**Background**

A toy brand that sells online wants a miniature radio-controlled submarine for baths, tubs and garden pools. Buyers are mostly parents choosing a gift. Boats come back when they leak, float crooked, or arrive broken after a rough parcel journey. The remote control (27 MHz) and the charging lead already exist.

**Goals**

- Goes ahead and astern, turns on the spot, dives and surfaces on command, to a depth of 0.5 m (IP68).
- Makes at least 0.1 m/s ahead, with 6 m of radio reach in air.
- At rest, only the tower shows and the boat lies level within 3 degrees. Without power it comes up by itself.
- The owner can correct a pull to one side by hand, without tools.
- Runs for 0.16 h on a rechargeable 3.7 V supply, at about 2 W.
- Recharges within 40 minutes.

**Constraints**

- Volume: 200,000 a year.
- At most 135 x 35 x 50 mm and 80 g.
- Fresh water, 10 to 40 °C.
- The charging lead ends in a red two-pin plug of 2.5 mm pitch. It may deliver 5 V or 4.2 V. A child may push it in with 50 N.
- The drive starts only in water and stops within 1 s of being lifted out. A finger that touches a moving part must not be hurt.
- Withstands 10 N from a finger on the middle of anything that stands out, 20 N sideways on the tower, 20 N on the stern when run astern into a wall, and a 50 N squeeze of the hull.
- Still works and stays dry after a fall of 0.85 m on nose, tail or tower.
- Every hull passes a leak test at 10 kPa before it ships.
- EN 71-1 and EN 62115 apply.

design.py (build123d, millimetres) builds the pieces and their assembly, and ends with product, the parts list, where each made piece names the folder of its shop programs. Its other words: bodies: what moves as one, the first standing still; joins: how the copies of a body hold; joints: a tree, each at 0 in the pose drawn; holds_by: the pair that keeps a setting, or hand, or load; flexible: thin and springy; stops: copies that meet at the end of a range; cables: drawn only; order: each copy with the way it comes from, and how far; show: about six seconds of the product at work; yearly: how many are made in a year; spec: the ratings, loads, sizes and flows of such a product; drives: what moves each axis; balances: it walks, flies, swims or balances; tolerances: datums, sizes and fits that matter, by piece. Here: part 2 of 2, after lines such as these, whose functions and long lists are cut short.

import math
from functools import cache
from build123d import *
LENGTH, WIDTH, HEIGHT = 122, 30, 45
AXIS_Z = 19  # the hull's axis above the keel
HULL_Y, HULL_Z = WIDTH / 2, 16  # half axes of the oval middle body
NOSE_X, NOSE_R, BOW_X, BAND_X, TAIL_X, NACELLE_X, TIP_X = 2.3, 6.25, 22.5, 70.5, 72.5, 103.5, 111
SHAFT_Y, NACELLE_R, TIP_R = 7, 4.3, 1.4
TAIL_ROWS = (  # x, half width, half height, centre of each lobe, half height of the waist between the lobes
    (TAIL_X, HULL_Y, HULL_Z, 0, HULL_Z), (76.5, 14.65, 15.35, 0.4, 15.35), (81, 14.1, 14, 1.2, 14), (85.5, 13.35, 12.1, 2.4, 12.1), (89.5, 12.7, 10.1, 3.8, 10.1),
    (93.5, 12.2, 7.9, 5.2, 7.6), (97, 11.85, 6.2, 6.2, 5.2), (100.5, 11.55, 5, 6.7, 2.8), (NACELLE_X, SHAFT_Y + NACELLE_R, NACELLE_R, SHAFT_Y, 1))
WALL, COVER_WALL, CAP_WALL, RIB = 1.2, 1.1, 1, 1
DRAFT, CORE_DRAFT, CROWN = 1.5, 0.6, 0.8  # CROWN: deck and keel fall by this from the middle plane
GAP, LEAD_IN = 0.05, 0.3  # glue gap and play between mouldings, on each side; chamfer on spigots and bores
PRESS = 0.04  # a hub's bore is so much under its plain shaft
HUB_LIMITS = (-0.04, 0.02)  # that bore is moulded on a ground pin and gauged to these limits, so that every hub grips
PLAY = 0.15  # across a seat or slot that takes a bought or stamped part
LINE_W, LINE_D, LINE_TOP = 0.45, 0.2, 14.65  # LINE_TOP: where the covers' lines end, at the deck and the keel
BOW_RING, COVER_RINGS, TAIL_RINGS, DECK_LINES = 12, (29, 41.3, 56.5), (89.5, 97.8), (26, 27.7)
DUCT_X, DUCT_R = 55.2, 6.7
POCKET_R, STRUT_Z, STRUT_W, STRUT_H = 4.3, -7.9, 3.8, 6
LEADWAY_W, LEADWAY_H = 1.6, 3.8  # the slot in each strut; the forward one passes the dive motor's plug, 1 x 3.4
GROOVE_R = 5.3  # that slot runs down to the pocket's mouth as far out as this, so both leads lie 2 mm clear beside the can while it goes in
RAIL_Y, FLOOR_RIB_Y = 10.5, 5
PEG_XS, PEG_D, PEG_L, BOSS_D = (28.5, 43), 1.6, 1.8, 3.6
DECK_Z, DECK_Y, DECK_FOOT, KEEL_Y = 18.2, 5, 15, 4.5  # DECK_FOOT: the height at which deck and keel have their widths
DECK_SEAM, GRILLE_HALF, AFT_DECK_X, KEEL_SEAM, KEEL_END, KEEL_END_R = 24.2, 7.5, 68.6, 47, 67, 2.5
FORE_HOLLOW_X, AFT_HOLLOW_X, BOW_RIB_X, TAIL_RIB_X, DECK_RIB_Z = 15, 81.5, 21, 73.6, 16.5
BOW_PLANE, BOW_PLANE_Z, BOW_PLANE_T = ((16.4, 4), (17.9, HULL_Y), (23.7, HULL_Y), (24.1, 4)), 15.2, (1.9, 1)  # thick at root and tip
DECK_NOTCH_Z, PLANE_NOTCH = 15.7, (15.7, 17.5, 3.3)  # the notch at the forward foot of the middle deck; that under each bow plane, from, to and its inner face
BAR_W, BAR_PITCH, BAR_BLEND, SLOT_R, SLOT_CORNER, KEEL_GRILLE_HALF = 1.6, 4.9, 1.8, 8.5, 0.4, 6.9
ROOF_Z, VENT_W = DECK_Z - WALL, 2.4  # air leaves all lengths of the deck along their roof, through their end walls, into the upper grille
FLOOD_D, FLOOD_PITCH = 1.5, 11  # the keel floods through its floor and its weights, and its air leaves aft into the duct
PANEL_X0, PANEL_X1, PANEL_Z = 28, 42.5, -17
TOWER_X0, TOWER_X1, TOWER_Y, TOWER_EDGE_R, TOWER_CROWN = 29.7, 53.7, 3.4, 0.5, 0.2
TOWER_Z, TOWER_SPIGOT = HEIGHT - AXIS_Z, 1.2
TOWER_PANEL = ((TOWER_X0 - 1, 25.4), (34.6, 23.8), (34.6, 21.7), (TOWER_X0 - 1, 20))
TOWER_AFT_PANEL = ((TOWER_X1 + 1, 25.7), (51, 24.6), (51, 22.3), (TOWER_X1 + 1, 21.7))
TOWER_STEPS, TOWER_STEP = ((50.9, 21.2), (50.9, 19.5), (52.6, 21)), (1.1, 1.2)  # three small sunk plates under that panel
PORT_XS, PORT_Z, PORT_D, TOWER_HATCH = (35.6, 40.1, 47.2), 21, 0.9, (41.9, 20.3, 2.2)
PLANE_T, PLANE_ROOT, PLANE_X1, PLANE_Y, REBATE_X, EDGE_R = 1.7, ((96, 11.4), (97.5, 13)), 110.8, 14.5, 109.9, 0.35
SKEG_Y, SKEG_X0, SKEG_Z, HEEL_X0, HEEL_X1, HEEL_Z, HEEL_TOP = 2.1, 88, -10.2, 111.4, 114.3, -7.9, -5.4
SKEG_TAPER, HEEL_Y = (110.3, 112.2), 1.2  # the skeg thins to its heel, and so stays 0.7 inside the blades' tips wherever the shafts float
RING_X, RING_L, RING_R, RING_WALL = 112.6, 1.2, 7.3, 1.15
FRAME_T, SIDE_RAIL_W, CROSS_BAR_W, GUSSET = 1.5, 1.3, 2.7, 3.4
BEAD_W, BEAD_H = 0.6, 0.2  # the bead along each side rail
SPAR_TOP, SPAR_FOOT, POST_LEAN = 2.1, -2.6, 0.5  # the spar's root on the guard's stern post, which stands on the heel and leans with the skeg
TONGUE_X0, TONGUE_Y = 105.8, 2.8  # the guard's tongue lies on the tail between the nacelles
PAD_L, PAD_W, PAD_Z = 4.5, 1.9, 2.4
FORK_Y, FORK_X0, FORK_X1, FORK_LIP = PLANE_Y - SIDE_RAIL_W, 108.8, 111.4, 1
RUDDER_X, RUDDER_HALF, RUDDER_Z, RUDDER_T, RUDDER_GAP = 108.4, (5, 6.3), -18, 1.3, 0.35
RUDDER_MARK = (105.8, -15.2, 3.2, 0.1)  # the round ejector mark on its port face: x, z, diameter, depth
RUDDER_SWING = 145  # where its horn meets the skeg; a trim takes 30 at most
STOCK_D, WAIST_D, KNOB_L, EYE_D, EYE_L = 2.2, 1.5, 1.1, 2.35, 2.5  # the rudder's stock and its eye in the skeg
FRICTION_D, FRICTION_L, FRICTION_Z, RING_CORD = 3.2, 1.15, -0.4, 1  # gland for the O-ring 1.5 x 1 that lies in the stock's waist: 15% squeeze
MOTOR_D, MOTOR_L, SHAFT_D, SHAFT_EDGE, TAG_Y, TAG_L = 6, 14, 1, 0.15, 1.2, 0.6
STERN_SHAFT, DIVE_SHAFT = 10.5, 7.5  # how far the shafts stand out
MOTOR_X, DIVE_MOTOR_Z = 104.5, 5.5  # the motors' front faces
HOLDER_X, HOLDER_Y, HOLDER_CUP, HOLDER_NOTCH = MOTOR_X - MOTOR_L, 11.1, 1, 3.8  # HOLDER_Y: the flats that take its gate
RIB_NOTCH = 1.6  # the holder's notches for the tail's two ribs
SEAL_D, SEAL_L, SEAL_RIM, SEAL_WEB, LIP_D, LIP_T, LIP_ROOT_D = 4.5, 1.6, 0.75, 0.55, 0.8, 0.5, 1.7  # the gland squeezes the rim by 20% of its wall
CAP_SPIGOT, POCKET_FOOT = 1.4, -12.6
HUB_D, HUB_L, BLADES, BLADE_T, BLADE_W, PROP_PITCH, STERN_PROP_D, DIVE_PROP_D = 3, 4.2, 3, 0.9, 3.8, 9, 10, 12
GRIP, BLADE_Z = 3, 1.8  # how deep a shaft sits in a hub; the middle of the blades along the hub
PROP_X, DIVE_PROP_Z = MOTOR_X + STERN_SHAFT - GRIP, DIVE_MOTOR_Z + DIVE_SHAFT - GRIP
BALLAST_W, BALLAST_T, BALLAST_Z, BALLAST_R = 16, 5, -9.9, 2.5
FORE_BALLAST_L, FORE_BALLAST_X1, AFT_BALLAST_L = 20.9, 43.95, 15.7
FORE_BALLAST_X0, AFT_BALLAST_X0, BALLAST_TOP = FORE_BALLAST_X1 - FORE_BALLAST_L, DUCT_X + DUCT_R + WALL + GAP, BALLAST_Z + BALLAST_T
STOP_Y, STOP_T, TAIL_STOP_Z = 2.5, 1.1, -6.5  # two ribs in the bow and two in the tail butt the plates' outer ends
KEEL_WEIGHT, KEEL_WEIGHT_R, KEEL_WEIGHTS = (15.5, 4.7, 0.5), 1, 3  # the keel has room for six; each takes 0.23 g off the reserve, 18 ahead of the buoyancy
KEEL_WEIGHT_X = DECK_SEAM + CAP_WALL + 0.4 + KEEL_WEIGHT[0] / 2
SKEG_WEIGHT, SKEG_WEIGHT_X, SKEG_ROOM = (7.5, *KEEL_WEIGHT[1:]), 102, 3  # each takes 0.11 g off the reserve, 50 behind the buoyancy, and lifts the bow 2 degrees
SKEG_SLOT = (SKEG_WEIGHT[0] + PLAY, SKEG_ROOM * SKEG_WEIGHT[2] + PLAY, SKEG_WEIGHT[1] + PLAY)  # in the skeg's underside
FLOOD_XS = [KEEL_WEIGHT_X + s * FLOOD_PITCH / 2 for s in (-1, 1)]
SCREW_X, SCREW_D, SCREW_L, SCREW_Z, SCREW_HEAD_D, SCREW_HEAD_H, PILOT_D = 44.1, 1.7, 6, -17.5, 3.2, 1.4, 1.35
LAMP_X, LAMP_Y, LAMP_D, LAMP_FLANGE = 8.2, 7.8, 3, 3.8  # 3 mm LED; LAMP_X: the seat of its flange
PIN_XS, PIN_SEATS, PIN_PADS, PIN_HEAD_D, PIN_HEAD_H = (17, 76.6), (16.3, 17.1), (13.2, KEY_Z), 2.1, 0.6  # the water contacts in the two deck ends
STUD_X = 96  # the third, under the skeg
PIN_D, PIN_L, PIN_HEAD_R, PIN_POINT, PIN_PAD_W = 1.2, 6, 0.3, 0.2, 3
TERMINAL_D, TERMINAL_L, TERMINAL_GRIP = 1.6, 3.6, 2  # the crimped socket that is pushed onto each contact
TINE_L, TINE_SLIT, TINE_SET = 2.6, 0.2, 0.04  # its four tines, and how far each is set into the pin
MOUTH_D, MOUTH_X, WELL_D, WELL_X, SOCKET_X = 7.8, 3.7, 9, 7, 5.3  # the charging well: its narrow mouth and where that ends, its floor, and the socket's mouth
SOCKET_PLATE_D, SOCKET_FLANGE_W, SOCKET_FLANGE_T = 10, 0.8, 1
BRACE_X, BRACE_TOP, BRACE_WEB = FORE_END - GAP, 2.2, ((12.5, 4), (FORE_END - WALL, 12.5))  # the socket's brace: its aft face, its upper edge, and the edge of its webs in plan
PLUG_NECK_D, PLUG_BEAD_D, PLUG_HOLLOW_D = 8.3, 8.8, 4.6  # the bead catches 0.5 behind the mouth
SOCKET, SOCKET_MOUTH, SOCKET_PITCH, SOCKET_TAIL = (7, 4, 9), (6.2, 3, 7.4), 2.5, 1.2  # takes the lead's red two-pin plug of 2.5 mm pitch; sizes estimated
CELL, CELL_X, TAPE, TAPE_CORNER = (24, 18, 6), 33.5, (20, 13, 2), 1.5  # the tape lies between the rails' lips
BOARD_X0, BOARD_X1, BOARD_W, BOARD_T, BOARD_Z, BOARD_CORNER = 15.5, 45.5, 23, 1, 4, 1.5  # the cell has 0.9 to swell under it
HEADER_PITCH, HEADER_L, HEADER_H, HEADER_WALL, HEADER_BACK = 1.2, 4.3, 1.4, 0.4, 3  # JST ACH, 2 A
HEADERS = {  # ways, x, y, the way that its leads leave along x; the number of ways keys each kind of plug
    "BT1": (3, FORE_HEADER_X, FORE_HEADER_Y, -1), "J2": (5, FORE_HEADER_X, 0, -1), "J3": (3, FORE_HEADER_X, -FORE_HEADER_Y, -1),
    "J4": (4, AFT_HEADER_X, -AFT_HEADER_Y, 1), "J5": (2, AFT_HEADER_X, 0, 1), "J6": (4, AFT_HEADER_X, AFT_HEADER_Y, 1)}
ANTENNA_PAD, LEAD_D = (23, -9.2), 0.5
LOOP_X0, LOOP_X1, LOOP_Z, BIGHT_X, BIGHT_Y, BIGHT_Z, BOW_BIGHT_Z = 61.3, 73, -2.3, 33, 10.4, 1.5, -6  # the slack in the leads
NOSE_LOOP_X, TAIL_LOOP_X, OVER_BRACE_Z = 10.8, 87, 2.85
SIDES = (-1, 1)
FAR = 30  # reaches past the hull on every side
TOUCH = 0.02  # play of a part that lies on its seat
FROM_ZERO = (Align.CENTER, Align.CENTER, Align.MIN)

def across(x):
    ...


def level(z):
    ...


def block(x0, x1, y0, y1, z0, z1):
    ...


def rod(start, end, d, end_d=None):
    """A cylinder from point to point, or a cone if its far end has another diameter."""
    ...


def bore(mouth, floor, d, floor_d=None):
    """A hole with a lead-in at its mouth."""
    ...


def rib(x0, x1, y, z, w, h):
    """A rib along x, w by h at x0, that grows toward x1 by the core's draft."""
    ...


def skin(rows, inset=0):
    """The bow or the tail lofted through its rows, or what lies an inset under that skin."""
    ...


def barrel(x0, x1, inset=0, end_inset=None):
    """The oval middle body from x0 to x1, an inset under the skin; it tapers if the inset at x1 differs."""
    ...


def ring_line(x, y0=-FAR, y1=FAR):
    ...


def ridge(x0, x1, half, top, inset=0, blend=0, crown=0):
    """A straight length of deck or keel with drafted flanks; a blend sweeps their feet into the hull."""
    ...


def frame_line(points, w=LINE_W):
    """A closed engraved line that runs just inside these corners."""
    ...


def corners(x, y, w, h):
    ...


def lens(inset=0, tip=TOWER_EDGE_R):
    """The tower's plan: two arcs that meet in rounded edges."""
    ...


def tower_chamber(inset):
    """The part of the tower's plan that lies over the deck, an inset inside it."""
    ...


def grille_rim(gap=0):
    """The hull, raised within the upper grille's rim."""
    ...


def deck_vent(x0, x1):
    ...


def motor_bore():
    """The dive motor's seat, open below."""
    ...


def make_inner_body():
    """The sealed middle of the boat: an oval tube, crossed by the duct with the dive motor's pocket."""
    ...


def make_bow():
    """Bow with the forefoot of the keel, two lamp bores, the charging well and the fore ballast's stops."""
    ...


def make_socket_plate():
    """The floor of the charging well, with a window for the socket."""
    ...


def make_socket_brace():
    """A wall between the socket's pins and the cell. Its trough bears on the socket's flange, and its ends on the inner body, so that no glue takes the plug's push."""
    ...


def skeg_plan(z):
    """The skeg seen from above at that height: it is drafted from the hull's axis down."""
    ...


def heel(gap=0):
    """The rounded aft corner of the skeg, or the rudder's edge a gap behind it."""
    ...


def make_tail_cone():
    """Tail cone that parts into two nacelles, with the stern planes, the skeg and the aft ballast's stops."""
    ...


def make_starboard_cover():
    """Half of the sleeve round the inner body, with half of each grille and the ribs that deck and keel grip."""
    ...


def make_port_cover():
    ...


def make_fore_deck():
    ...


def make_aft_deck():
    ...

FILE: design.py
def channel(x0, x1, half, top, roof=CAP_WALL):
    """A length of deck or keel, hollow, that straddles the ribs of both covers."""
    with BuildPart() as cap:
        add(ridge(x0, x1, half, top))
        chamfer([e for e in cap.edges() if abs(e.center().Z) > HULL_Z - 2 * RIB and e.center().X < x1 - RIB], LINE_D)
        add(ridge(x0 + CAP_WALL, x1 - CAP_WALL, half, top - math.copysign(roof - CAP_WALL, top), CAP_WALL), mode=Mode.SUBTRACT)
        add(barrel(x0, x1, -GAP), mode=Mode.SUBTRACT)
    return cap.part


def make_deck():
    """The middle length of the deck, with two pegs, and a spigot that shuts the whole tower from below."""
    with BuildPart() as deck:
        add(channel(DECK_SEAM + 2 * GAP, DUCT_X - GRILLE_HALF, DECK_Y, DECK_Z, WALL))
        add([grille_rim(2 * GAP), block(0, DECK_LINES[0], -FAR, FAR, 0, DECK_NOTCH_Z)], mode=Mode.SUBTRACT)
        add([deck_vent(0, PEG_XS[0]), deck_vent(PEG_XS[1], DUCT_X)], mode=Mode.SUBTRACT)
        add(ring_line(DECK_LINES[0]).cut(ridge(0, DUCT_X, DECK_Y, DECK_Z, LINE_D - GAP)), mode=Mode.SUBTRACT)
        add(ring_line(DECK_LINES[1]) & block(0, DUCT_X, -FAR, FAR, DECK_Z - LINE_D + GAP, FAR), mode=Mode.SUBTRACT)
        with BuildSketch(level(DECK_Z)):
            add(lens(COVER_WALL + GAP))
            add(tower_chamber(2 * COVER_WALL + GAP), mode=Mode.SUBTRACT)
        extrude(amount=TOWER_SPIGOT)
        chamfer(deck.faces().sort_by(Axis.Z)[-1].outer_wire().edges(), LINE_D)
        for x in PEG_XS:
            tip = ROOF_Z - PEG_L
            add([rod((x, 0, ROOF_Z), (x, 0, tip + LEAD_IN), PEG_D), rod((x, 0, tip + LEAD_IN), (x, 0, tip), PEG_D, PEG_D - 2 * LEAD_IN)])
    return deck.part


def make_tower():
    with BuildPart() as tower:
        with BuildSketch(level(DECK_Z)):
            add(lens())
        extrude(amount=TOWER_Z - DECK_Z)
        crown = (TOWER_Y**2 + TOWER_CROWN**2) / (2 * TOWER_CROWN)
        add(rod((0, 0, TOWER_Z - crown - 0.01), (LENGTH, 0, TOWER_Z - crown - 0.01), 2 * crown), mode=Mode.INTERSECT)
        with BuildPart(mode=Mode.SUBTRACT):
            with BuildSketch(Plane.XZ):
                x, z, size = TOWER_HATCH
                for points in (TOWER_PANEL[::-1], TOWER_AFT_PANEL, corners(x, z, size, size)):
                    add(frame_line(points))
                with Locations(*TOWER_STEPS):
                    Rectangle(*TOWER_STEP)
                with Locations([(x, PORT_Z) for x in PORT_XS]):
                    Circle(PORT_D / 2)
            extrude(amount=FAR, both=True)
            extrude(level(DECK_Z) * lens(LINE_D, TOWER_EDGE_R - LINE_D), amount=FAR, dir=(0, 0, 1), mode=Mode.SUBTRACT)
        # one chamber, glued shut, so that it holds the same air dry and soaked
        with BuildSketch(level(DECK_Z)):
            add(lens(COVER_WALL))
        extrude(amount=TOWER_Z - DECK_Z - WALL, taper=CORE_DRAFT, mode=Mode.SUBTRACT)
    return tower.part


def make_keel():
    """The keel box: its one screw holds both centre covers shut below, and it comes off to change the weights."""
    with BuildPart() as keel:
        add(channel(DECK_SEAM + 2 * GAP, KEEL_SEAM, KEEL_Y, -AXIS_Z))
        add(block(PANEL_X0, PANEL_X1, -FAR, FAR, PANEL_Z, 0), mode=Mode.SUBTRACT)
        add(rod((SCREW_X, 0, CAP_WALL - AXIS_Z), (SCREW_X, 0, SCREW_Z + CAP_WALL), SCREW_HEAD_D + 1.9))
        add([rod((SCREW_X, 0, -AXIS_Z), (SCREW_X, 0, SCREW_Z), SCREW_HEAD_D + 0.2), rod((SCREW_X, 0, SCREW_Z), (SCREW_X, 0, 0), SCREW_D + 0.2)], mode=Mode.SUBTRACT)
        with Locations([(x, 0, CAP_WALL - AXIS_Z) for x in FLOOD_XS]):
            Hole(FLOOD_D / 2, CAP_WALL)
    return keel.part


def under_tongue(x):
    """The room under the guard's tongue, from its root forward to x; it opens by the draft."""
    return rib(RING_X, x, 0, 0, SHAFT_Y, PLANE_T + 2 * TOUCH)


def make_guard_frame():
    """Two guard rings, side rails that fork over the stern planes, and a cross bar on a spar.

    The spar's post is glued to the skeg and its heel, and its tongue to the top of the tail, where it forks round the rudder's waist.
    """
    inner, bar, seat = PLANE_Y - SIDE_RAIL_W, LENGTH - CROSS_BAR_W, PLANE_T / 2 + TOUCH
    with BuildPart() as guard:
        with BuildSketch() as frame:
            with Locations(((REBATE_X + GAP + LENGTH) / 2, 0)):
                Rectangle(LENGTH - REBATE_X - GAP, 2 * PLANE_Y)
            fillet(frame.vertices().group_by(Axis.X)[-1], 0.6)
            Polygon((0, -inner), (bar - GUSSET, -inner), (bar, GUSSET - inner), (bar, inner - GUSSET), (bar - GUSSET, inner), (0, inner), align=None, mode=Mode.SUBTRACT)
        extrude(amount=FRAME_T / 2, both=True)
        chamfer([e for e in guard.edges().filter_by(Axis.X) if abs(e.center().Y) > PLANE_Y - GAP and e.center().Z < 0], LINE_D)
        add([block(REBATE_X + GAP, LENGTH - RIB, s * (PLANE_Y - RIB), s * (PLANE_Y + BEAD_H), -BEAD_W / 2, BEAD_W / 2) for s in SIDES])
        with BuildPart():
            with BuildSketch(Plane.XZ):
                front, back, foot, end = RING_X - GAP + TOUCH, HEEL_X1, HEEL_TOP + TOUCH, LENGTH - CROSS_BAR_W / 3
                Polygon((front, foot), (back, foot), (back + LEAD_IN, SPAR_FOOT), (end, -FRAME_T / 2), (end, FRAME_T / 2), (back, SPAR_TOP), (front - POST_LEAN, SPAR_TOP), (front - POST_LEAN, seat), align=None)
            extrude(amount=SKEG_Y, both=True)
            add(Solid.make_loft([skeg_plan(z) for z in (SKEG_Z, 0, PLANE_Y)], ruled=True), mode=Mode.INTERSECT)
        with BuildPart():
            with BuildSketch(level(seat)) as tongue:
                side = ((TONGUE_X0, TONGUE_Y), (PLANE_X1, TONGUE_Y), (SKEG_TAPER[1], HEEL_Y - GAP), (RING_X, HEEL_Y - GAP))
                Polygon(*[(x, -y) for x, y in side], *side[::-1], align=None)
                with Locations((TONGUE_X0, 0)):
                    SlotCenterToCenter(2 * (RUDDER_X - TONGUE_X0), WAIST_D + PLAY, mode=Mode.SUBTRACT)
                chamfer(tongue.vertices().group_by(Axis.X)[0], LEAD_IN)
            extrude(amount=SPAR_TOP - seat)
            add(under_tongue(TONGUE_X0), mode=Mode.SUBTRACT)
        for s in SIDES:
            with BuildPart() as ring:
                with BuildSketch(across(RING_X)):
                    with Locations((s * SHAFT_Y, 0)):
                        Circle(RING_R)
                        Circle(RING_R - RING_WALL, mode=Mode.SUBTRACT)
                extrude(amount=RING_L)
                fillet(ring.edges().filter_by(GeomType.CIRCLE).group_by(SortBy.RADIUS)[-1], EDGE_R)
        for s in SIDES:
            with BuildSketch(Plane.XZ.offset(-s * (PLANE_Y - 0.3 - PAD_W / 2))) as pad:
                Polygon((LENGTH - PAD_L - 0.5, 0.5), (LENGTH - 0.2, 0.5), (LENGTH - 0.2, PAD_Z), (LENGTH - PAD_L + 0.7, PAD_Z), align=None)
                fillet(pad.vertices().group_by(Axis.Y)[-1], 0.6)
            extrude(amount=PAD_W / 2, both=True)
            jaw = PLANE_T / 2 + GAP
            with BuildSketch(Plane.XZ.offset(-s * (FORK_Y + SIDE_RAIL_W / 2))):
                upper = ((FORK_X1, 0.5), (FORK_X1 - 0.7, jaw + FORK_LIP), (FORK_X0, jaw + FORK_LIP), (FORK_X0, jaw + 0.1), (FORK_X0 + LEAD_IN, jaw), (REBATE_X + GAP, jaw))
                Polygon(*upper, *[(x, -z) for x, z in upper[::-1]], align=None)
            extrude(amount=SIDE_RAIL_W / 2, both=True)
    return guard.part


def make_rudder():
    """Trim rudder about its own stock, which turns in the skeg. A rubber ring in its waist holds its setting, and its knob hangs on the guard's tongue."""
    ahead, behind = RUDDER_HALF
    horn = [(x - RUDDER_X, z - SKEG_Z) for x, z in heel(RUDDER_GAP)]
    foot = RUDDER_Z - SKEG_Z
    with BuildPart() as rudder:
        with BuildSketch(Plane.XZ) as blade:
            with BuildLine():
                ThreePointArc(*horn)
                Polyline(horn[-1], (horn[-1][0] + 0.3, horn[-1][1] - 0.3), (behind, foot), (-ahead, foot), (-ahead, -RUDDER_GAP), (-1.2, -RUDDER_GAP), (-1.2, 0), (1.2, 0), (1.2, -RUDDER_GAP), horn[0])
            make_face()
            fillet(blade.vertices().group_by(Axis.Y)[0], 0.5)
        extrude(amount=RUDDER_T / 2, both=True)
        x, z, d, depth = RUDDER_MARK
        add(rod((x - RUDDER_X, depth - RUDDER_T / 2, z - SKEG_Z), (x - RUDDER_X, -RUDDER_T, z - SKEG_Z), d), mode=Mode.SUBTRACT)
        with BuildSketch(Plane.XZ):
            r, waist, low = STOCK_D / 2, WAIST_D / 2, FRICTION_Z - SKEG_Z
            high = SPAR_TOP + PLAY - SKEG_Z
            knob = ((r, high), (r, high + KNOB_L - LEAD_IN), (r - LEAD_IN, high + KNOB_L), (0, high + KNOB_L))
            Polygon((0, -EYE_L), (RUDDER_T / 2 - GAP, -EYE_L), (r, -RUDDER_GAP), (r, low), (waist, low), (waist, high), *knob, align=None)
        revolve(axis=Axis.Z)
    return rudder.part


def make_nose_plug():
    """The cap over the charging socket, of 40 Shore A: its bead holds with about 8 N when soapy, and the air that it shuts in pushes with 1.5."""
    neck, bead, rim, end = PLUG_NECK_D / 2, PLUG_BEAD_D / 2, NOSE_X - 0.3, SOCKET_X - 0.2
    with BuildPart() as plug:
        with BuildSketch():
            with BuildLine():
                TangentArc((0, 0), (rim, NOSE_R - 0.3), tangent=(0, 1))
                stem = ((NOSE_X, neck), (MOUTH_X, neck), (MOUTH_X + 2 * GAP, bead), (MOUTH_X + 0.4, bead), (end, MOUTH_D / 2 - LEAD_IN))
                Polyline((rim, NOSE_R - 0.3), (NOSE_X, NOSE_R - 0.3), *stem, (end, PLUG_HOLLOW_D / 2), (rim, PLUG_HOLLOW_D / 2 - 2 * GAP), (rim, 0), (0, 0))
            make_face()
        revolve(axis=Axis.X)
        add(rod((0, -NOSE_R, 1.6), (NOSE_X, -NOSE_R, 1.6), 1.4), mode=Mode.SUBTRACT)  # the nick in its rim
    return plug.part


# ---------------------------------------------------------------- Drives
def blade_screw(hand, r0, r1, half_angle):
    """The screw surface of one blade, about +x and through z = 0."""
    height = PROP_PITCH * 2 * half_angle / 360
    edges = [Edge.make_helix(PROP_PITCH, height, r, center=(0, 0, -height / 2), lefthand=hand < 0) for r in (r0, r1)]
    face = Face.make_surface_from_curves(*edges)
    start = edges[1].position_at(0.5)
    return face.rotate(Axis.Z, -math.degrees(math.atan2(start.Y, start.X)))


def propeller(d, hand):
    """Three screw blades on a hub with a blind bore; hand is 1 for a right-handed one."""
    with BuildPart() as blade:
        add(Solid.extrude(blade_screw(hand, HUB_D / 3, d / 2 + 1, 55).moved(Pos(Z=BLADE_Z - BLADE_T / 2)), (0, 0, BLADE_T)))
        with BuildSketch() as plan:
            Polygon((HUB_D / 2.6, -0.8), (d / 2, -BLADE_W / 2 - 0.4), (d / 2, BLADE_W / 2 + 0.4), (HUB_D / 2.6, 0.8), align=None)
            Circle(d / 2 - 0.01, mode=Mode.INTERSECT)
            fillet([v for v in plan.vertices() if v.X > HUB_D and abs(v.Y) > 1], 1.2)
        extrude(amount=HUB_L, mode=Mode.INTERSECT)
    with BuildPart() as prop:
        with BuildSketch(Plane.XZ):
            with BuildLine():
                Polyline((HUB_D / 2, GRIP), (HUB_D / 2, 0), (0, 0), (0, HUB_L), (0.6, HUB_L))
                TangentArc((HUB_D / 2, GRIP), (0.6, HUB_L), tangent=(0, 1))
            make_face()
        revolve(axis=Axis.Z)
        with PolarLocations(0, BLADES):
            add(blade.part)
        add(bore((0, 0, 0), (0, 0, GRIP), SHAFT_D - PRESS), mode=Mode.SUBTRACT)
    return prop.part


def make_port_propeller():
    return propeller(STERN_PROP_D, -1)


def make_starboard_propeller():
    return propeller(STERN_PROP_D, 1)


def make_dive_propeller():
    return propeller(DIVE_PROP_D, 1)


def make_motor_holder():
    """A bulkhead that fits the tail and backs both stern motors in their seats; the leads lie in its upper notches, and the lower ones ride on the tail's ribs."""
    with BuildPart() as holder:
        add(skin(TAIL_ROWS[:-1], WALL + 2 * GAP))
        add(block(HOLDER_X - WALL, HOLDER_X, -HOLDER_Y, HOLDER_Y, -FAR, FAR), mode=Mode.INTERSECT)
        for s in SIDES:
            at = lambda x: (x, s * SHAFT_Y, 0)
            add(rod(at(HOLDER_X), at(HOLDER_X + HOLDER_CUP), MOTOR_D + 2 * RIB + PLAY))
            add(bore(at(HOLDER_X + HOLDER_CUP), at(HOLDER_X), MOTOR_D + PLAY), mode=Mode.SUBTRACT)
            with BuildSketch(across(HOLDER_X - WALL)):
                with Locations((s * SHAFT_Y, HULL_Z / 2)):
                    SlotCenterToCenter(HULL_Z, HOLDER_NOTCH, rotation=90)
            extrude(amount=WALL + HOLDER_CUP, mode=Mode.SUBTRACT)
            add(block(HOLDER_X - WALL, HOLDER_X, s * STOP_Y - RIB_NOTCH / 2, s * STOP_Y + RIB_NOTCH / 2, -FAR, TAIL_STOP_Z + 2 * PLAY), mode=Mode.SUBTRACT)
    return holder.part


def make_shaft_seal():
    """Lip seal of 40 Shore A, heel at z = 0, its greased groove toward the water. The lip presses with 0.2 N, and 0.3 at the tight limit."""
    r, lip, root = SEAL_D / 2, LIP_D / 2, LIP_ROOT_D / 2
    with BuildPart() as seal:
        with BuildSketch(Plane.XZ):
            rim = ((r, 0), (r, SEAL_L - 0.4), (r - LINE_D, SEAL_L), (r - SEAL_RIM + GAP, SEAL_L), (r - SEAL_RIM, SEAL_WEB))
            Polygon((root, 0), *rim, (root + 0.35, SEAL_WEB), (lip + LIP_T, SEAL_L), (lip, SEAL_L), (lip, SEAL_L - 0.25), align=None)
        revolve(axis=Axis.Z)
    return seal.part

def make_pocket_cap():
    """Shuts the dive motor's pocket from below; its ear and key shut the leads' groove."""
    spigot = motor_bore().bounding_box().size.X - 2 * GAP
    ear = GROOVE_R + RIB + 2 * GAP
    with BuildPart() as cap:
        with BuildSketch():
            Circle(POCKET_R - GAP)
            with Locations((-ear / 2, 0)):
                RectangleRounded(ear, STRUT_W - PLAY, RIB)
        extrude(amount=-CAP_WALL, taper=2 * DRAFT)
        with BuildSketch():
            Circle(spigot / 2)
            with Locations((-GROOVE_R / 2, 0)):
                Rectangle(GROOVE_R, LEADWAY_W - 0.2)
        extrude(amount=CAP_SPIGOT)
        chamfer(cap.edges().group_by(Axis.Z)[-1], LINE_D)
        add(rod((0, 0, 0), (0, 0, CAP_SPIGOT), spigot - 2 * RIB), mode=Mode.SUBTRACT)
    return cap.part


def make_motor():
    """Case of a coreless motor, front face at z = 0. It comes with its leads and plug, and a chip capacitor between its two tags; the shaft ends on a thrust plate."""
    with BuildPart() as case:
        add(rod((0, 0, 0), (0, 0, -MOTOR_L), MOTOR_D))
        chamfer(case.edges().filter_by(GeomType.CIRCLE), LEAD_IN)
        add([rod((0, s * TAG_Y, -MOTOR_L), (0, s * TAG_Y, -MOTOR_L - TAG_L), 0.8) for s in SIDES])
        add(block(-0.3, 0.3, -TAG_Y, TAG_Y, -MOTOR_L, 2 * GAP - MOTOR_L - TAG_L))
        add(rod((0, 0, 0), (0, 0, 2 - MOTOR_L), SHAFT_D + 0.06), mode=Mode.SUBTRACT)
    return case.part


def make_motor_rotor(length=STERN_SHAFT):
    """Its shaft is ground plain, and chamfered to pass the seal's lip."""
    with BuildPart() as rotor:
        add(rod((0, 0, 2 + GAP - MOTOR_L), (0, 0, length), SHAFT_D))
        chamfer(rotor.edges().filter_by(GeomType.CIRCLE), SHAFT_EDGE)
    return rotor.part


def make_friction_ring():
    with BuildPart() as ring:
        Torus((WAIST_D + RING_CORD) / 2, RING_CORD / 2)
    return ring.part


# ---------------------------------------------------------------- Ballast and electrics
def plate(length, width, thickness, corner):
    with BuildPart() as blank:
        with BuildSketch():
            RectangleRounded(length, width, corner)
        extrude(amount=thickness)
    return blank.part


def make_fore_ballast():
    return plate(FORE_BALLAST_L, BALLAST_W, BALLAST_T, BALLAST_R)


def make_aft_ballast():
    return plate(AFT_BALLAST_L, BALLAST_W, BALLAST_T, BALLAST_R)


def make_keel_weight():
    with BuildPart() as weight:
        add(plate(*KEEL_WEIGHT, KEEL_WEIGHT_R))
        with GridLocations(FLOOD_PITCH, 0, 2, 1):
            Hole(FLOOD_D / 2)
    return weight.part


def make_skeg_weight():
    """It stands on edge in the skeg, and the glue keys through its hole."""
    with BuildPart() as weight:
        add(plate(*SKEG_WEIGHT, KEEL_WEIGHT_R))
        Hole(FLOOD_D / 2)
    return weight.part


def make_foam_tape():
    return plate(*TAPE, TAPE_CORNER)


def make_board():
    return plate(BOARD_X1 - BOARD_X0, BOARD_W, BOARD_T, BOARD_CORNER)


def make_water_contact():
    """Sealed into the hull with glue; its lead is pushed on afterwards."""
    with BuildPart() as pin:
        Cylinder(PIN_HEAD_D / 2, PIN_HEAD_H, align=FROM_ZERO)
        fillet(pin.edges().sort_by(Axis.Z)[-1], PIN_HEAD_R)
        add(rod((0, 0, 0), (0, 0, -PIN_L), PIN_D))
        chamfer(pin.edges().sort_by(Axis.Z)[0], PIN_POINT)
    return pin.part


def make_contact_terminal():
    """Spring socket for a pin, mouth up at z = 0, with its crimp barrel below."""
    with BuildPart() as terminal:
        add([rod((0, 0, 0), (0, 0, -TINE_L - LEAD_IN), TERMINAL_D), rod((0, 0, -TINE_L), (0, 0, -TERMINAL_L), 2 * LEAD_D)])
        add(bore((0, 0, 0), (0, 0, -TINE_L), PIN_D - 2 * TINE_SET), mode=Mode.SUBTRACT)
        with Locations([Rot(Z=a) for a in (0, 90)]):
            Box(FAR, TINE_SLIT, 2 * TINE_L, mode=Mode.SUBTRACT)
    return terminal.part


def make_cell():
    """Pouch cell; its protection strip lies under the tape at the forward end."""
    with BuildPart() as cell:
        Box(*CELL, align=FROM_ZERO)
        fillet(cell.edges().filter_by(Axis.X), 1.5)
    return cell.part


def make_lamp():
    with BuildPart() as lamp:
        with Locations((0, 0, 1)):
            Cylinder(LAMP_D / 2, 4.2, align=FROM_ZERO)
        fillet(lamp.edges().sort_by(Axis.Z)[-1], LAMP_D / 2 - 0.05)
        Cylinder(LAMP_FLANGE / 2, 1, align=FROM_ZERO)
        add([block(s * 1, s * 1.5, -0.25, 0.25, -4, 0) for s in SIDES])
    return lamp.part


def make_charging_socket():
    """Mouth at z = 0, keyed by two cut corners, with a flange that seats on its plate, and two pins."""
    (w, h, length), seat = SOCKET, LAMP_X - SOCKET_X
    with BuildPart() as socket:
        Box(w, h, length, align=FROM_ZERO)
        with Locations((0, 0, seat)):
            Box(w + 2 * SOCKET_FLANGE_W, h + 2 * SOCKET_FLANGE_W, SOCKET_FLANGE_T, align=FROM_ZERO)
        with BuildSketch() as mouth:
            Rectangle(*SOCKET_MOUTH[:2])
            chamfer(mouth.vertices().group_by(Axis.Y)[-1], 0.6)
        extrude(amount=SOCKET_MOUTH[2], mode=Mode.SUBTRACT)
        with Locations([(s * SOCKET_PITCH / 2, 0, 1) for s in SIDES]):
            Box(0.64, 0.64, length + SOCKET_TAIL - 1, align=FROM_ZERO)
    return socket.part


def plug_size(ways):
    return HEADER_L - 2 * HEADER_WALL, ways * HEADER_PITCH + 1, HEADER_H - HEADER_WALL


def make_plug(ways, less=0):
    """The plug on a set of leads; they leave toward +x, and a cut corner keys it."""
    length, width, height = plug_size(ways)
    with BuildPart() as plug:
        Box(length - less, width - less, height, align=FROM_ZERO)
        chamfer(plug.edges().filter_by(Axis.Z).group_by(Axis.X)[0].sort_by(Axis.Y)[0], 0.6)
    return plug.part


def make_header(ways):
    length, width, _ = plug_size(ways)
    with BuildPart() as header:
        Box(HEADER_L, width + 2 * HEADER_WALL, HEADER_H, align=FROM_ZERO)
        with Locations((0, 0, HEADER_WALL)):
            add(make_plug(ways, TOUCH), mode=Mode.SUBTRACT)
        add(block(0, HEADER_L, -ways * HEADER_PITCH / 2, ways * HEADER_PITCH / 2, HEADER_H / 2, HEADER_H), mode=Mode.SUBTRACT)
    return header.part


def make_keel_screw():
    with BuildPart() as screw:
        Cylinder(SCREW_HEAD_D / 2, SCREW_HEAD_H, align=FROM_ZERO)
        fillet(screw.edges().sort_by(Axis.Z)[-1], 0.55)
        add([rod((0, 0, 0), (0, 0, 1.4 - SCREW_L), SCREW_D), rod((0, 0, 1.4 - SCREW_L), (0, 0, -SCREW_L), SCREW_D, 0.3)])
        with Locations([Pos(Z=SCREW_HEAD_H) * Rot(Z=a) for a in (0, 90)]):
            Box(1.8, 0.4, 1.6, mode=Mode.SUBTRACT)
    return screw.part


# ---------------------------------------------------------------- Assembly
def place(x=0, y=0, z=0, turn=(0, 0, 0)):
    return Location((x, y, z + AXIS_Z), turn)


def point(x, y, z):
    return [x, y, z + AXIS_Z]


AFT, FORWARD, DOWN = (0, 90, 0), (0, -90, 0), (180, 0, 0)  # turns that point a piece's z that way
CONTACTS = [*[place(x, 0, z) for x, z in zip(PIN_XS, PIN_SEATS)], place(STUD_X, 0, SKEG_Z, DOWN)]

if __name__ == "__main__":
    motor, rotor, seal, weight = make_motor(), make_motor_rotor(), make_shaft_seal(), make_keel_weight()
    lamp, contact, terminal = make_lamp(), make_water_contact(), make_contact_terminal()
    headers, plugs = ({ways: make(ways) for ways in (2, 3, 4, 5)} for make in (make_header, make_plug))
    on_board = lambda n, lift=0: [place(x, y, BOARD_Z + BOARD_T + lift, (0, 0, 90 - 90 * way)) for ways, x, y, way in HEADERS.values() if ways == n]
    stern = lambda x: [place(x, s * SHAFT_Y, 0, AFT) for s in SIDES]
    assembly = Compound(children=[
        place() * make_inner_body(),  # Inner body-1
        place() * make_bow(),  # Bow-1
        place() * make_tail_cone(),  # Tail cone-1
        place() * make_port_cover(),  # Port cover-1
        place() * make_starboard_cover(),  # Starboard cover-1
        place() * make_fore_deck(),  # Fore deck-1
        place() * make_deck(),  # Deck-1
        place() * make_aft_deck(),  # Aft deck-1
        place() * make_tower(),  # Tower-1
        place() * make_keel(),  # Keel-1
        place(SCREW_X, 0, SCREW_Z, DOWN) * make_keel_screw(),  # Keel screw-1
        place() * make_guard_frame(),  # Guard frame-1
        place(RUDDER_X, 0, SKEG_Z) * make_rudder(),  # Rudder-1
        place(RUDDER_X, 0, FRICTION_Z + FRICTION_L / 2) * make_friction_ring(),  # Friction ring-1
        place() * make_nose_plug(),  # Nose plug-1
        place() * make_motor_holder(),  # Motor holder-1
        *[at * motor for at in stern(MOTOR_X)],  # Motor
        *[at * rotor for at in stern(MOTOR_X)],  # Motor rotor
        place(DUCT_X, 0, DIVE_MOTOR_Z) * motor,  # Dive motor-1
        place(DUCT_X, 0, DIVE_MOTOR_Z) * make_motor_rotor(DIVE_SHAFT),  # Dive motor rotor-1
        *[at * seal for at in [*stern(MOTOR_X), place(DUCT_X, 0, DIVE_MOTOR_Z)]],  # Shaft seal
        place(DUCT_X, 0, POCKET_FOOT) * make_pocket_cap(),  # Pocket cap-1
        place(PROP_X, -SHAFT_Y, 0, AFT) * Rot(Z=180) * make_port_propeller(),  # Port propeller-1
        place(PROP_X, SHAFT_Y, 0, AFT) * Rot(Z=160) * make_starboard_propeller(),  # Starboard propeller-1
        place(DUCT_X, 0, DIVE_PROP_Z) * make_dive_propeller(),  # Dive propeller-1
        place(FORE_BALLAST_X1 - FORE_BALLAST_L / 2, 0, BALLAST_Z) * make_fore_ballast(),  # Fore ballast-1
        place(AFT_BALLAST_X0 + AFT_BALLAST_L / 2, 0, BALLAST_Z) * make_aft_ballast(),  # Aft ballast-1
        *[place(KEEL_WEIGHT_X, 0, CAP_WALL - AXIS_Z + k * KEEL_WEIGHT[2]) * weight for k in range(KEEL_WEIGHTS)],  # Keel weight
        place(SKEG_WEIGHT_X, SKEG_SLOT[1] / 2, SKEG_Z + SKEG_SLOT[2] - SKEG_WEIGHT[1] / 2, (90, 0, 0)) * make_skeg_weight(),  # Skeg weight-1
        place(CELL_X, 0, BALLAST_Z + BALLAST_T) * make_foam_tape(),  # Foam tape-1
        place(CELL_X, 0, BALLAST_Z + BALLAST_T + TAPE[2]) * make_cell(),  # Cell-1
        place((BOARD_X0 + BOARD_X1) / 2, 0, BOARD_Z) * make_board(),  # Board-1
        *[at * headers[2] for at in on_board(2)],  # Two-way header
        *[at * headers[3] for at in on_board(3)],  # Three-way header
        *[at * headers[4] for at in on_board(4)],  # Four-way header
        *[at * headers[5] for at in on_board(5)],  # Five-way header
        *[at * plugs[2] for at in on_board(2, HEADER_WALL)],  # Two-way plug
        *[at * plugs[3] for at in on_board(3, HEADER_WALL)],  # Three-way plug
        *[at * plugs[4] for at in on_board(4, HEADER_WALL)],  # Four-way plug
        *[at * plugs[5] for at in on_board(5, HEADER_WALL)],  # Five-way plug
        *[place(LAMP_X + 1, s * LAMP_Y, 0, FORWARD) * lamp for s in SIDES],  # Lamp
        place(WELL_X, 0, 0, AFT) * Rot(Z=90) * make_socket_plate(),  # Socket plate-1
        place(SOCKET_X, 0, 0, AFT) * Rot(Z=90) * make_charging_socket(),  # Charging socket-1
        place() * make_socket_brace(),  # Socket brace-1
        *[at * contact for at in CONTACTS],  # Water contact
        *[at * Pos(Z=TERMINAL_GRIP - PIN_L) * terminal for at in CONTACTS],  # Contact terminal
    ])


# ---------------------------------------------------------------- Leads
def lead(colour, *corners, radius=1.6):
    """A lead of 30 AWG from terminal to terminal: straight runs between these corners, joined by round bends."""
    path = [Vector(c) for c in corners]
    ways = [(b - a).normalized() for a, b in zip(path, path[1:])]
    through = [(path[0], ways[0])]
    for corner, before, after in zip(path[1:], ways, ways[1:]):
        back = radius * math.tan(math.radians(before.get_angle(after)) / 2)
        through += [(corner - before * back, before), (corner + after * back, after)]
    through.append((path[-1], ways[-1]))
    return {"d": LEAD_D, "finish": f"{colour} plastic", "through": [["hull", [round(v, 3) for v in point(*at)], [round(v, 3) for v in way]] for at, way in through]}


PLUG_Z = BOARD_Z + BOARD_T + HEADER_H - LEAD_D / 2 - 0.1


def way_out(header, pin):
    """Where the lead of that pin leaves its plug."""
    ways, x, y, way = HEADERS[header]
    return x + way * plug_size(ways)[0] / 2, y + way * (pin - (ways + 1) / 2) * HEADER_PITCH, PLUG_Z


def run_on(start, x):
    return x, start[1], start[2]


def stern_lead(colour, header, pin, side, tag):
    """Aft between the duct and the board's rail to a stern motor, with a loop that lets the board be drawn out to the body's mouth."""
    start, y = way_out(header, pin), side * (RAIL_Y - 1.4) + tag * 0.35
    end = (MOTOR_X - MOTOR_L - TAG_L, side * SHAFT_Y + tag * TAG_Y, 0)
    loop = ((LOOP_X1, y, PLUG_Z), (LOOP_X1, y, LOOP_Z), (LOOP_X0, y, LOOP_Z), (LOOP_X0, end[1], 1), (LOOP_X1 + 3, end[1], 0))
    return lead(colour, start, run_on(start, BOARD_X1 + 0.5), (DUCT_X - 4.5, y, PLUG_Z), *loop, end)


def dive_lead(colour, pin, tag):
    """Down behind the board to a bight beside the cell, where the ground plane screens it from the receiving wire, then through the hollow strut."""
    start, drop = way_out("J5", pin), DUCT_X - DUCT_R - WALL - 0.9
    end = (DUCT_X, tag * TAG_Y, DIVE_MOTOR_Z - MOTOR_L - TAG_L - 0.2)
    y, high, low, inward = BIGHT_Y + tag * 0.3, BIGHT_Z + tag * 0.3, LOOP_Z + tag * 0.3, tag * 0.3
    bight = ((drop, start[1], high), (drop, y, high), (BIGHT_X, y, high), (BIGHT_X, y, low), (drop, y, low), (drop, inward, low))
    return lead(colour, start, run_on(start, drop), *bight, (drop, inward, end[2]), (DUCT_X - MOTOR_D / 2 + 0.5, inward, end[2]), end)


def cell_lead(colour, pin):
    """Round the board's forward edge and over the brace to the cell."""
    start, turn = way_out("BT1", pin), BOARD_X0 - 1.1
    end = (CELL_X - CELL[0] / 2, start[1] - 2.5, OVER_BRACE_Z - 0.2)
    return lead(colour, start, run_on(start, turn), (turn, start[1], OVER_BRACE_Z - GAP), end)


def lamp_lead(colour, pin, side, leg):
    """Past the brace's trough and down in a bight, so that it can be plugged in with the bow held off."""
    start, down, up = way_out("J2", pin), NOSE_LOOP_X + leg * 0.3, LAMP_X + 4.6
    inner, outer, z = side * 5.2, side * (LAMP_Y + (leg > 0) * 1.9), leg * 1.25
    bight = ((down, inner, 3.6), (down, inner, BOW_BIGHT_Z), (up, outer, BOW_BIGHT_Z))
    ending = [(up, outer, z), (up, side * (LAMP_Y + 0.25), z)] if leg > 0 else [(up, outer, z - 0.25)]
    return lead(colour, start, run_on(start, down), *bight, *ending)


def socket_lead(colour, pin, side):
    """In a loop over the socket, and down into the brace's trough behind it."""
    start, end = way_out("J3", pin), (SOCKET_X + SOCKET[2] + SOCKET_TAIL, side * SOCKET_PITCH / 2, 0)
    turn, back, high = NOSE_LOOP_X + 1.5 + side * 0.3, BRACE_X - WALL - 1.2, OVER_BRACE_Z + 0.45
    loop = ((turn, -4, 9), (turn, 4.5, 9), (turn, 4.5, high), (back, end[1], high))
    return lead(colour, start, run_on(start, turn), *loop, run_on(end, back), end)


def contact_tip(k):
    """Where the lead leaves that contact's terminal."""
    return tuple((CONTACTS[k] * Pos(Z=TERMINAL_GRIP - PIN_L - TERMINAL_L)).position - (0, 0, AXIS_Z))


def aft_contact_lead(header, pin, side, *rest):
    """Aft beside the duct, over the motor's leads, and on in a loop: it is as long as they are, and lets the board be drawn right out."""
    start, y, z = way_out(header, pin), side * (DUCT_R + WALL + 0.6), PLUG_Z + 1.25
    return lead("green", start, run_on(start, BOARD_X1 + 0.5), (DUCT_X - 4.5, y, z), (DUCT_X + 6, y, z), (LOOP_X0 + 5, -side * 3, z), *rest)


# Supply: one rail, VBAT, 3.7 V from the protected 110 mAh cell on BT1 (plus, minus, thermistor): 0.55 A with all three motors running, 1.1 A with all stalled.
#   VBUS comes from the USB lead through the socket on J3 (pins 1 and 2) to the charger U2, which works from 3.75 to 6 V and gives 0.21 A; the socket's pins are dead otherwise.
#   From a 5 V lead it fills the cell to 4.2 V and ends at 16 mA; from a 4.2 V charger lead it ends 50 mV under the lead, with the cell about nine tenths full.
# Port motor: bridge Q4 to Q7, J4 pins 1 and 2. Dive motor: bridge Q8 to Q11, J5. Starboard motor: bridge Q12 to Q15, J6 pins 1 and 2.
#   Each takes 0.36 A stalled; a choke bears 0.45 A, a bridge 0.78 A and a plug 2 A. Each has 100 nF at its tags and at its header, and a choke in both leads.
#   Each motor's two leads are twisted together, and drawn side by side
# Lamps: J2 pins 1 to 4, 6 mA each. Afloat they run from the cell through D1 and Q3. On charge they run from VBUS through D2 and U2's status pin, so they take nothing from the cell, and go out when it is full.
# Water contacts: the one under the skeg, on J4 pin 3, is ground; those in the deck ends, on J2 pin 5 and J6 pin 4, are joined, so either will do, however the boat pitches.
#   The controller U1 tries them with short pulses through a capacitor, and no direct current flows in the water. Receiving wire: pad J7 of the 27 MHz receiver.
# Plugs: the dive motor's has two ways, the supplies' three (plus, minus, thermistor or empty), the stern motors' four, and the lamps' five. Headers that are alike have one pin-out.
# There are no brakes, encoders or stop button: U1 cuts all bridges when the contacts have been dry for half a second, the signal is lost or the cell is down to 3.0 V.
#   It cuts a single bridge when its motor has drawn over 0.25 A for half a second, read on a shunt, until the command is given again.
fore_sense = way_out("J2", 5)
cables = [
    stern_lead("red", "J4", 1, -1, -1), stern_lead("blue", "J4", 2, -1, 1),
    stern_lead("white", "J6", 1, 1, -1), stern_lead("black", "J6", 2, 1, 1),
    dive_lead("red", 1, -1), dive_lead("blue", 2, 1),
    cell_lead("red", 1), cell_lead("black", 2), cell_lead("yellow", 3),
    lamp_lead("red", 1, 1, 1), lamp_lead("black", 2, 1, -1), lamp_lead("black", 3, -1, -1), lamp_lead("red", 4, -1, 1),
    socket_lead("red", 1, 1), socket_lead("black", 2, -1),
    lead("green", fore_sense, run_on(fore_sense, BOARD_X0 - 1.1), (BOARD_X0 - 1.1, -4.5, 9.6), (BOW_X, -4, 9.6), (BOW_X, 0, 7.4), (PIN_XS[0] + 0.6, 0, 7.4), contact_tip(0)),
    aft_contact_lead("J6", 4, 1, (LOOP_X0 + 5, -3, LOOP_Z), (TAIL_LOOP_X, 0, LOOP_Z), (TAIL_LOOP_X, 0, 3), (PIN_XS[1], 0, 3), contact_tip(1)),
    aft_contact_lead("J4", 3, -1, (LOOP_X0 + 5, 3, LOOP_Z), (PIN_XS[1], 3, LOOP_Z), (PIN_XS[1] + 5, 1 - SHAFT_Y, 4.4), (HOLDER_X + 3, 1 - SHAFT_Y, 4.4), (STUD_X, 0, 2), contact_tip(2)),
    lead("white", (*ANTENNA_PAD, BOARD_Z + BOARD_T), (*ANTENNA_PAD, 7), (ANTENNA_PAD[0] + 3, -3, 12.2), (BOARD_X1 - 1, -3, 12.2), (BOARD_X1 - 1, 3, 12.2), (ANTENNA_PAD[0], 3, 12.2)),
]

# ---------------------------------------------------------------- Product
BLUE = "#3f6577 plastic"
MOTOR = "coreless DC motor 614, 6 x 14, plain shaft 1 x {}, 3.7 V 10 ohm 24000 rpm, with leads and 100 nF across its tags"
RATED, PEAK, SPEED = 0.00025, 0.0005, 12000 * 6  # N m at 0.18 A and when stalled; degrees a second in water; the seal takes 0.00003 greased, and 0.00015 stuck dry
FINGER = 10  # N
FORE_SHOCK, AFT_SHOCK = 140, 85  # N on each ballast plate and what it carries, in a fall of 0.85 m that is stopped in 1 mm


def made(name, material="ABS", finish=BLUE):
    return {name: {"folder": name.lower().replace(" ", "_"), "material": material, "finish": finish}}


def put(copies, way, travel):
    return {"put": copies if isinstance(copies, list) else [copies], "from": way, "travel": travel}


def both(name):
    return [f"{name}-1", f"{name}-2"]


def motor_unit(k, name="Motor"):
    return [f"{name}-{k}", f"{name} rotor-{k}"]


MOTORS = {"Motor": STERN_SHAFT, "Dive motor": DIVE_SHAFT}
DRIVEN = {"port propeller": motor_unit(1), "starboard propeller": motor_unit(2), "dive propeller": motor_unit(1, "Dive motor")}
WEIGHTS = [f"Keel weight-{k + 1}" for k in range(KEEL_WEIGHTS)]
WAYS = {"Two-way": 2, "Three-way": 3, "Four-way": 4, "Five-way": 5}
PLUGGED = [(f"{name} plug-{k + 1}", f"{name} header-{k + 1}") for name, n in WAYS.items() for k in range(sum(h[0] == n for h in HEADERS.values()))]
FROM_AFT, FROM_AHEAD, FROM_ABOVE, FROM_BELOW = [1, 0, 0], [-1, 0, 0], [0, 0, 1], [0, 0, -1]

product = {
    "name": "Mini RC toy submarine",
    "yearly": 200000,
    "pieces": {
        **made("Inner body"), **made("Bow"), **made("Tail cone"), **made("Port cover"), **made("Starboard cover"),
        **made("Fore deck"), **made("Deck"), **made("Aft deck"), **made("Tower"), **made("Keel"), **made("Guard frame"), **made("Rudder", "acetal (POM)"),
        **made("Nose plug", "silicone"),
        **made("Motor holder", finish="white plastic"), **made("Shaft seal", "silicone", "white plastic"), **made("Pocket cap"), **made("Socket plate"), **made("Socket brace"),
        **made("Port propeller", "PP"), **made("Starboard propeller", "PP"), **made("Dive propeller", "PP"),
        **made("Water contact", "stainless steel 304", "stainless steel"),
        **made("Fore ballast", "steel DC01", "zinc steel"), **made("Aft ballast", "steel DC01", "zinc steel"), **made("Keel weight", "stainless steel 430", "stainless steel"),
        **made("Skeg weight", "stainless steel 430", "stainless steel"), **made("Foam tape", "foam", "white plastic"), **made("Board", "FR4", "green plastic"),
        **{name: {"bought": MOTOR.format(shaft), "material": "steel", "finish": "zinc steel", "grams": 1.6} for name, shaft in MOTORS.items()},
        **{f"{name} rotor": {"bought": MOTOR.format(shaft), "material": "stainless steel", "finish": "stainless steel", "grams": 0.12} for name, shaft in MOTORS.items()},
        "Contact terminal": {"bought": "crimp spring socket for a 1.2 mm pin, tinned, 30 AWG", "material": "phosphor bronze", "finish": "zinc steel", "grams": 0.03, "flexible": True},
        "Friction ring": {"bought": "ORING 1.5x1", "material": "silicone"},
        "Keel screw": {"bought": "TAPPING 1.7x6", "material": "stainless steel", "finish": "stainless steel"},
        "Cell": {"bought": "lithium polymer pouch cell 601824, 3.7 V 110 mAh, high-rate (20C discharge, 3C charge), with protection circuit and thermistor", "finish": "aluminium", "grams": 3.7},
        "Lamp": {"bought": "LED 3", "finish": "clear"},
        "Charging socket": {"bought": "keyed two-pin panel socket, 2.5 mm pitch, 3 A, potted", "material": "PA6", "finish": "red plastic", "grams": 0.25},
        **{f"{name} header": {"bought": f"JST ACH {n}-way board header BM0{n}B-ACHSS, 1.2 mm pitch, 2 A", "material": "PA6", "finish": "#e8e0c8 plastic", "grams": 0.015 * n} for name, n in WAYS.items()},
        **{f"{name} plug": {"bought": f"JST ACH {n}-way keyed plug ACHR-0{n}V-S, 1.2 mm pitch, 2 A", "material": "PA6", "finish": "white plastic", "grams": 0.01 * n} for name, n in WAYS.items()},
    },
    "bodies": {
        "hull": ["Inner body-1"],
        "port shaft": ["Motor rotor-1", "Port propeller-1"],
        "starboard shaft": ["Motor rotor-2", "Starboard propeller-1"],
        "dive shaft": ["Dive motor rotor-1", "Dive propeller-1"],
        "rudder": ["Rudder-1"],
    },
    "joins": [
        *[[copy, "Inner body-1", "glue"] for copy in ("Bow-1", "Tail cone-1", "Dive motor-1", "Pocket cap-1", "Fore ballast-1", "Aft ballast-1", "Board-1")],
        *[[copy, "Bow-1", "glue"] for copy in ("Lamp-1", "Lamp-2", "Socket plate-1", "Socket brace-1", "Fore deck-1", "Water contact-1")],
        *[[copy, "Tail cone-1", "glue"] for copy in (*both("Motor"), "Motor holder-1", "Aft deck-1", "Guard frame-1", "Water contact-2", "Water contact-3", "Skeg weight-1")],
        ["Water contact-1", "Fore deck-1", "glue"], ["Water contact-2", "Aft deck-1", "glue"], *[[f"Contact terminal-{k}", f"Water contact-{k}", "clamp"] for k in (1, 2, 3)],
        ["Charging socket-1", "Socket plate-1", "glue"], ["Nose plug-1", "Bow-1", "snap"],
        ["Deck-1", "Inner body-1", "glue"], ["Tower-1", "Deck-1", "glue"], *[[*pair, "glue"] for pair in zip(WEIGHTS, ["Keel-1", *WEIGHTS])],
        ["Foam tape-1", "Fore ballast-1", "glue"], ["Cell-1", "Foam tape-1", "glue"],  # the tape is self-adhesive on both faces
        ["Port propeller-1", "Motor rotor-1", "press"], ["Starboard propeller-1", "Motor rotor-2", "press"], ["Dive propeller-1", "Dive motor rotor-1", "press"],
        *[[header, "Board-1", "solder"] for _, header in PLUGGED], *[[plug, header, "press"] for plug, header in PLUGGED],  # the plugs click in
    ],
    "joints": [
        {"name": "port propeller", "type": "hinge", "on": "hull", "moves": "port shaft", "at": point(MOTOR_X, -SHAFT_Y, 0), "axis": [1, 0, 0]},
        {"name": "starboard propeller", "type": "hinge", "on": "hull", "moves": "starboard shaft", "at": point(MOTOR_X, SHAFT_Y, 0), "axis": [1, 0, 0]},
        {"name": "dive propeller", "type": "hinge", "on": "hull", "moves": "dive shaft", "at": point(DUCT_X, 0, DIVE_MOTOR_Z), "axis": [0, 0, 1]},
        # set by hand to trim the straight run
        {"name": "rudder trim", "type": "hinge", "on": "hull", "moves": "rudder", "at": point(RUDDER_X, 0, SKEG_Z), "axis": [0, 0, 1], "range": [-RUDDER_SWING, RUDDER_SWING], "holds_by": ["Friction ring-1", "Rudder-1"]},
    ],
    "stops": [{"joint": "rudder trim", "at": s * RUDDER_SWING, "between": ["Rudder-1", "Tail cone-1"]} for s in SIDES],
    "drives": [{"joint": joint, "by": unit, "rated": RATED, "peak": PEAK, "speed": SPEED, "brake": False} for joint, unit in DRIVEN.items()],
    "balances": True,  # it swims
    "tolerances": {joint.capitalize(): {"features": [{"at": [0, 0, GRIP / 2], "d": SHAFT_D - PRESS, "size": list(HUB_LIMITS)}]} for joint in DRIVEN},
    "cables": cables,
    "order": [
        # each seal is greased and pushed onto its shaft heel first, and its motor carries it into the gland
        *[{"group": f"{joint} drive", "steps": [{"put": unit}, put(f"Shaft seal-{k + 1}", way, 12)]}
          for k, ((joint, unit), way) in enumerate(zip(DRIVEN.items(), (FROM_AFT, FROM_AFT, FROM_ABOVE)))],
        {"group": "tail", "steps": [
            {"put": ["Tail cone-1"]}, put("Water contact-3", FROM_BELOW, 10), {"put": ["Contact terminal-3"], "path": [[0, 0, 3], [-30, 0, 0]]},
            put("@port propeller drive", FROM_AHEAD, 45), put("@starboard propeller drive", FROM_AHEAD, 45), put("Motor holder-1", FROM_AHEAD, 25),
            put(["Port propeller-1", "Starboard propeller-1"], FROM_AFT, 10),  # an anvil backs the holder
            put("Aft deck-1", FROM_ABOVE, 10), put("Water contact-2", FROM_ABOVE, 10), {"put": ["Contact terminal-2"], "path": [[0, 0, -3], [-12, 0, 0]]}]},
        {"group": "bow", "steps": [
            {"put": ["Bow-1"]}, put("Socket plate-1", FROM_AFT, 25), put(both("Lamp"), FROM_AFT, 25), put("Charging socket-1", FROM_AFT, 25), put("Socket brace-1", FROM_AFT, 20),
            put("Fore deck-1", FROM_ABOVE, 10), put("Water contact-1", FROM_ABOVE, 10), {"put": ["Contact terminal-1"], "path": [[0, 0, -3], [12, 0, 0]]}]},
        {"group": "battery", "steps": [{"put": ["Fore ballast-1"]}, put("Foam tape-1", FROM_ABOVE, 10), put("Cell-1", FROM_ABOVE, 10)]},
        # the plugs hang on their leads: the aft ones go in just before the board does, the forward ones after it
        {"group": "receiver", "steps": [{"put": ["Board-1"]}, put([header for _, header in PLUGGED], FROM_ABOVE, 8), put([plug for plug, _ in PLUGGED], FROM_ABOVE, 8)]},
        # the closed boat is floated, and keel and skeg take as many weights as leave it level with two thirds of the tower dry; then they are glued
        {"group": "keel", "steps": [{"put": ["Keel-1"]}, *[put(weight, FROM_ABOVE, 10) for weight in WEIGHTS]]},
        # the tower's chamber is leak-tested by itself, before it goes on the boat
        {"group": "tower", "steps": [{"put": ["Deck-1"]}, put("Tower-1", FROM_ABOVE, 10)]},
        {"put": ["Inner body-1"]},
        put("@dive propeller drive", FROM_BELOW, 35),  # its plug goes ahead of it, up the groove and through the forward strut; its leads follow in the groove
        put("Dive propeller-1", FROM_ABOVE, 12), put("Pocket cap-1", FROM_BELOW, 10),  # an anvil backs the motor in the open pocket
        put("Aft ballast-1", FROM_AFT, 18), put("@tail", FROM_AFT, 15),  # its leads are drawn forward past the duct
        put("@battery", FROM_AHEAD, 30), put("@receiver", FROM_AHEAD, 30), put("@bow", FROM_AHEAD, 15),
        put("Port cover-1", [0, -1, 0], 20), put("Starboard cover-1", [0, 1, 0], 20),
        put("@tower", FROM_ABOVE, 10),
        put("Skeg weight-1", FROM_BELOW, 10),  # it can be changed with the rudder turned aside
        put("Rudder-1", FROM_BELOW, 18), put("Friction ring-1", FROM_ABOVE, 10), put("Guard frame-1", FROM_AFT, 15), put("Nose plug-1", FROM_AHEAD, 10),
        put("@keel", FROM_BELOW, 10), put("Keel screw-1", FROM_BELOW, 10),
    ],
    "show": [
        {"light": True, "seconds": 0.5},
        {"move": {"rudder trim": 20}, "seconds": 0.4}, {"move": {"rudder trim": 0}, "seconds": 0.4},
        {"move": {"port propeller": 720, "starboard propeller": -720}, "seconds": 1.2, "steady": True},  # ahead
        {"move": {"port propeller": 1440, "starboard propeller": -1440, "dive propeller": -720}, "seconds": 1.3, "steady": True},  # dive
        {"move": {"port propeller": 2160, "starboard propeller": -720}, "seconds": 1.2, "steady": True},  # turn on the spot
        {"move": {"port propeller": 1440, "starboard propeller": 0, "dive propeller": 0}, "seconds": 1.2, "steady": True},  # astern and up
    ],

    "spec": {
        "size": [LENGTH, WIDTH, HEIGHT], "grams": 71, "volts": 3.7, "watts": 2, "run_hours": 0.16, "ip": 68,
        "loads": [  # a child's finger on what stands out, a run astern into the wall, a fist round the hull, the charging plug, a fall on nose, tail or tower, and the leak test
            {"on": "Guard frame-1", "newtons": FINGER, "way": [0, 0, -1], "at": point(LENGTH - CROSS_BAR_W / 2, 0, FRAME_T / 2)},
            {"on": "Guard frame-1", "newtons": FINGER, "way": [0, 0, 1], "at": point(LENGTH - CROSS_BAR_W / 2, 0, -FRAME_T / 2)},
            {"on": "Guard frame-1", "newtons": 2 * FINGER, "way": [-1, 0, 0], "at": point(LENGTH, 0, 0)},
            {"on": "Fore deck-1", "newtons": FINGER, "way": [0, 0, -1], "at": point(BOW_RIB_X, 3 - HULL_Y, BOW_PLANE_Z + 1)},
            {"on": "Tower-1", "newtons": 2 * FINGER, "way": [0, 1, 0], "at": point((TOWER_X0 + TOWER_X1) / 2, -TOWER_Y, TOWER_Z - 1)},
            {"on": "Rudder-1", "newtons": FINGER, "way": [0, 1, 0], "at": point(RUDDER_X, -RUDDER_T / 2, (SKEG_Z + RUDDER_Z) / 2)},
            {"on": "Tail cone-1", "newtons": 5 * FINGER, "way": [0, 1, 0], "at": point(TAIL_ROWS[2][0], -TAIL_ROWS[2][1], 0)},
            {"on": "Charging socket-1", "newtons": 5 * FINGER, "way": [1, 0, 0], "at": point(SOCKET_X + SOCKET_MOUTH[2], 0, 0)},
            *[{"on": "Fore ballast-1", "newtons": FORE_SHOCK, "way": way, "at": point(FORE_BALLAST_X0 + FORE_BALLAST_L / 2, 0, BALLAST_TOP)} for way in ([-1, 0, 0], [0, 0, 1])],
            {"on": "Aft ballast-1", "newtons": AFT_SHOCK, "way": [1, 0, 0], "at": point(AFT_BALLAST_X0, 0, BALLAST_Z + BALLAST_T / 2)},
            {"in": "Inner body-1", "bar": 0.1}],
        "flows": [{"of": "water", "bar": 0.05, "in": point(DUCT_X + BAR_PITCH / 2, 0, -HULL_Z), "out": point(DUCT_X + BAR_PITCH / 2, 0, HULL_Z)}]},  # the duct
}
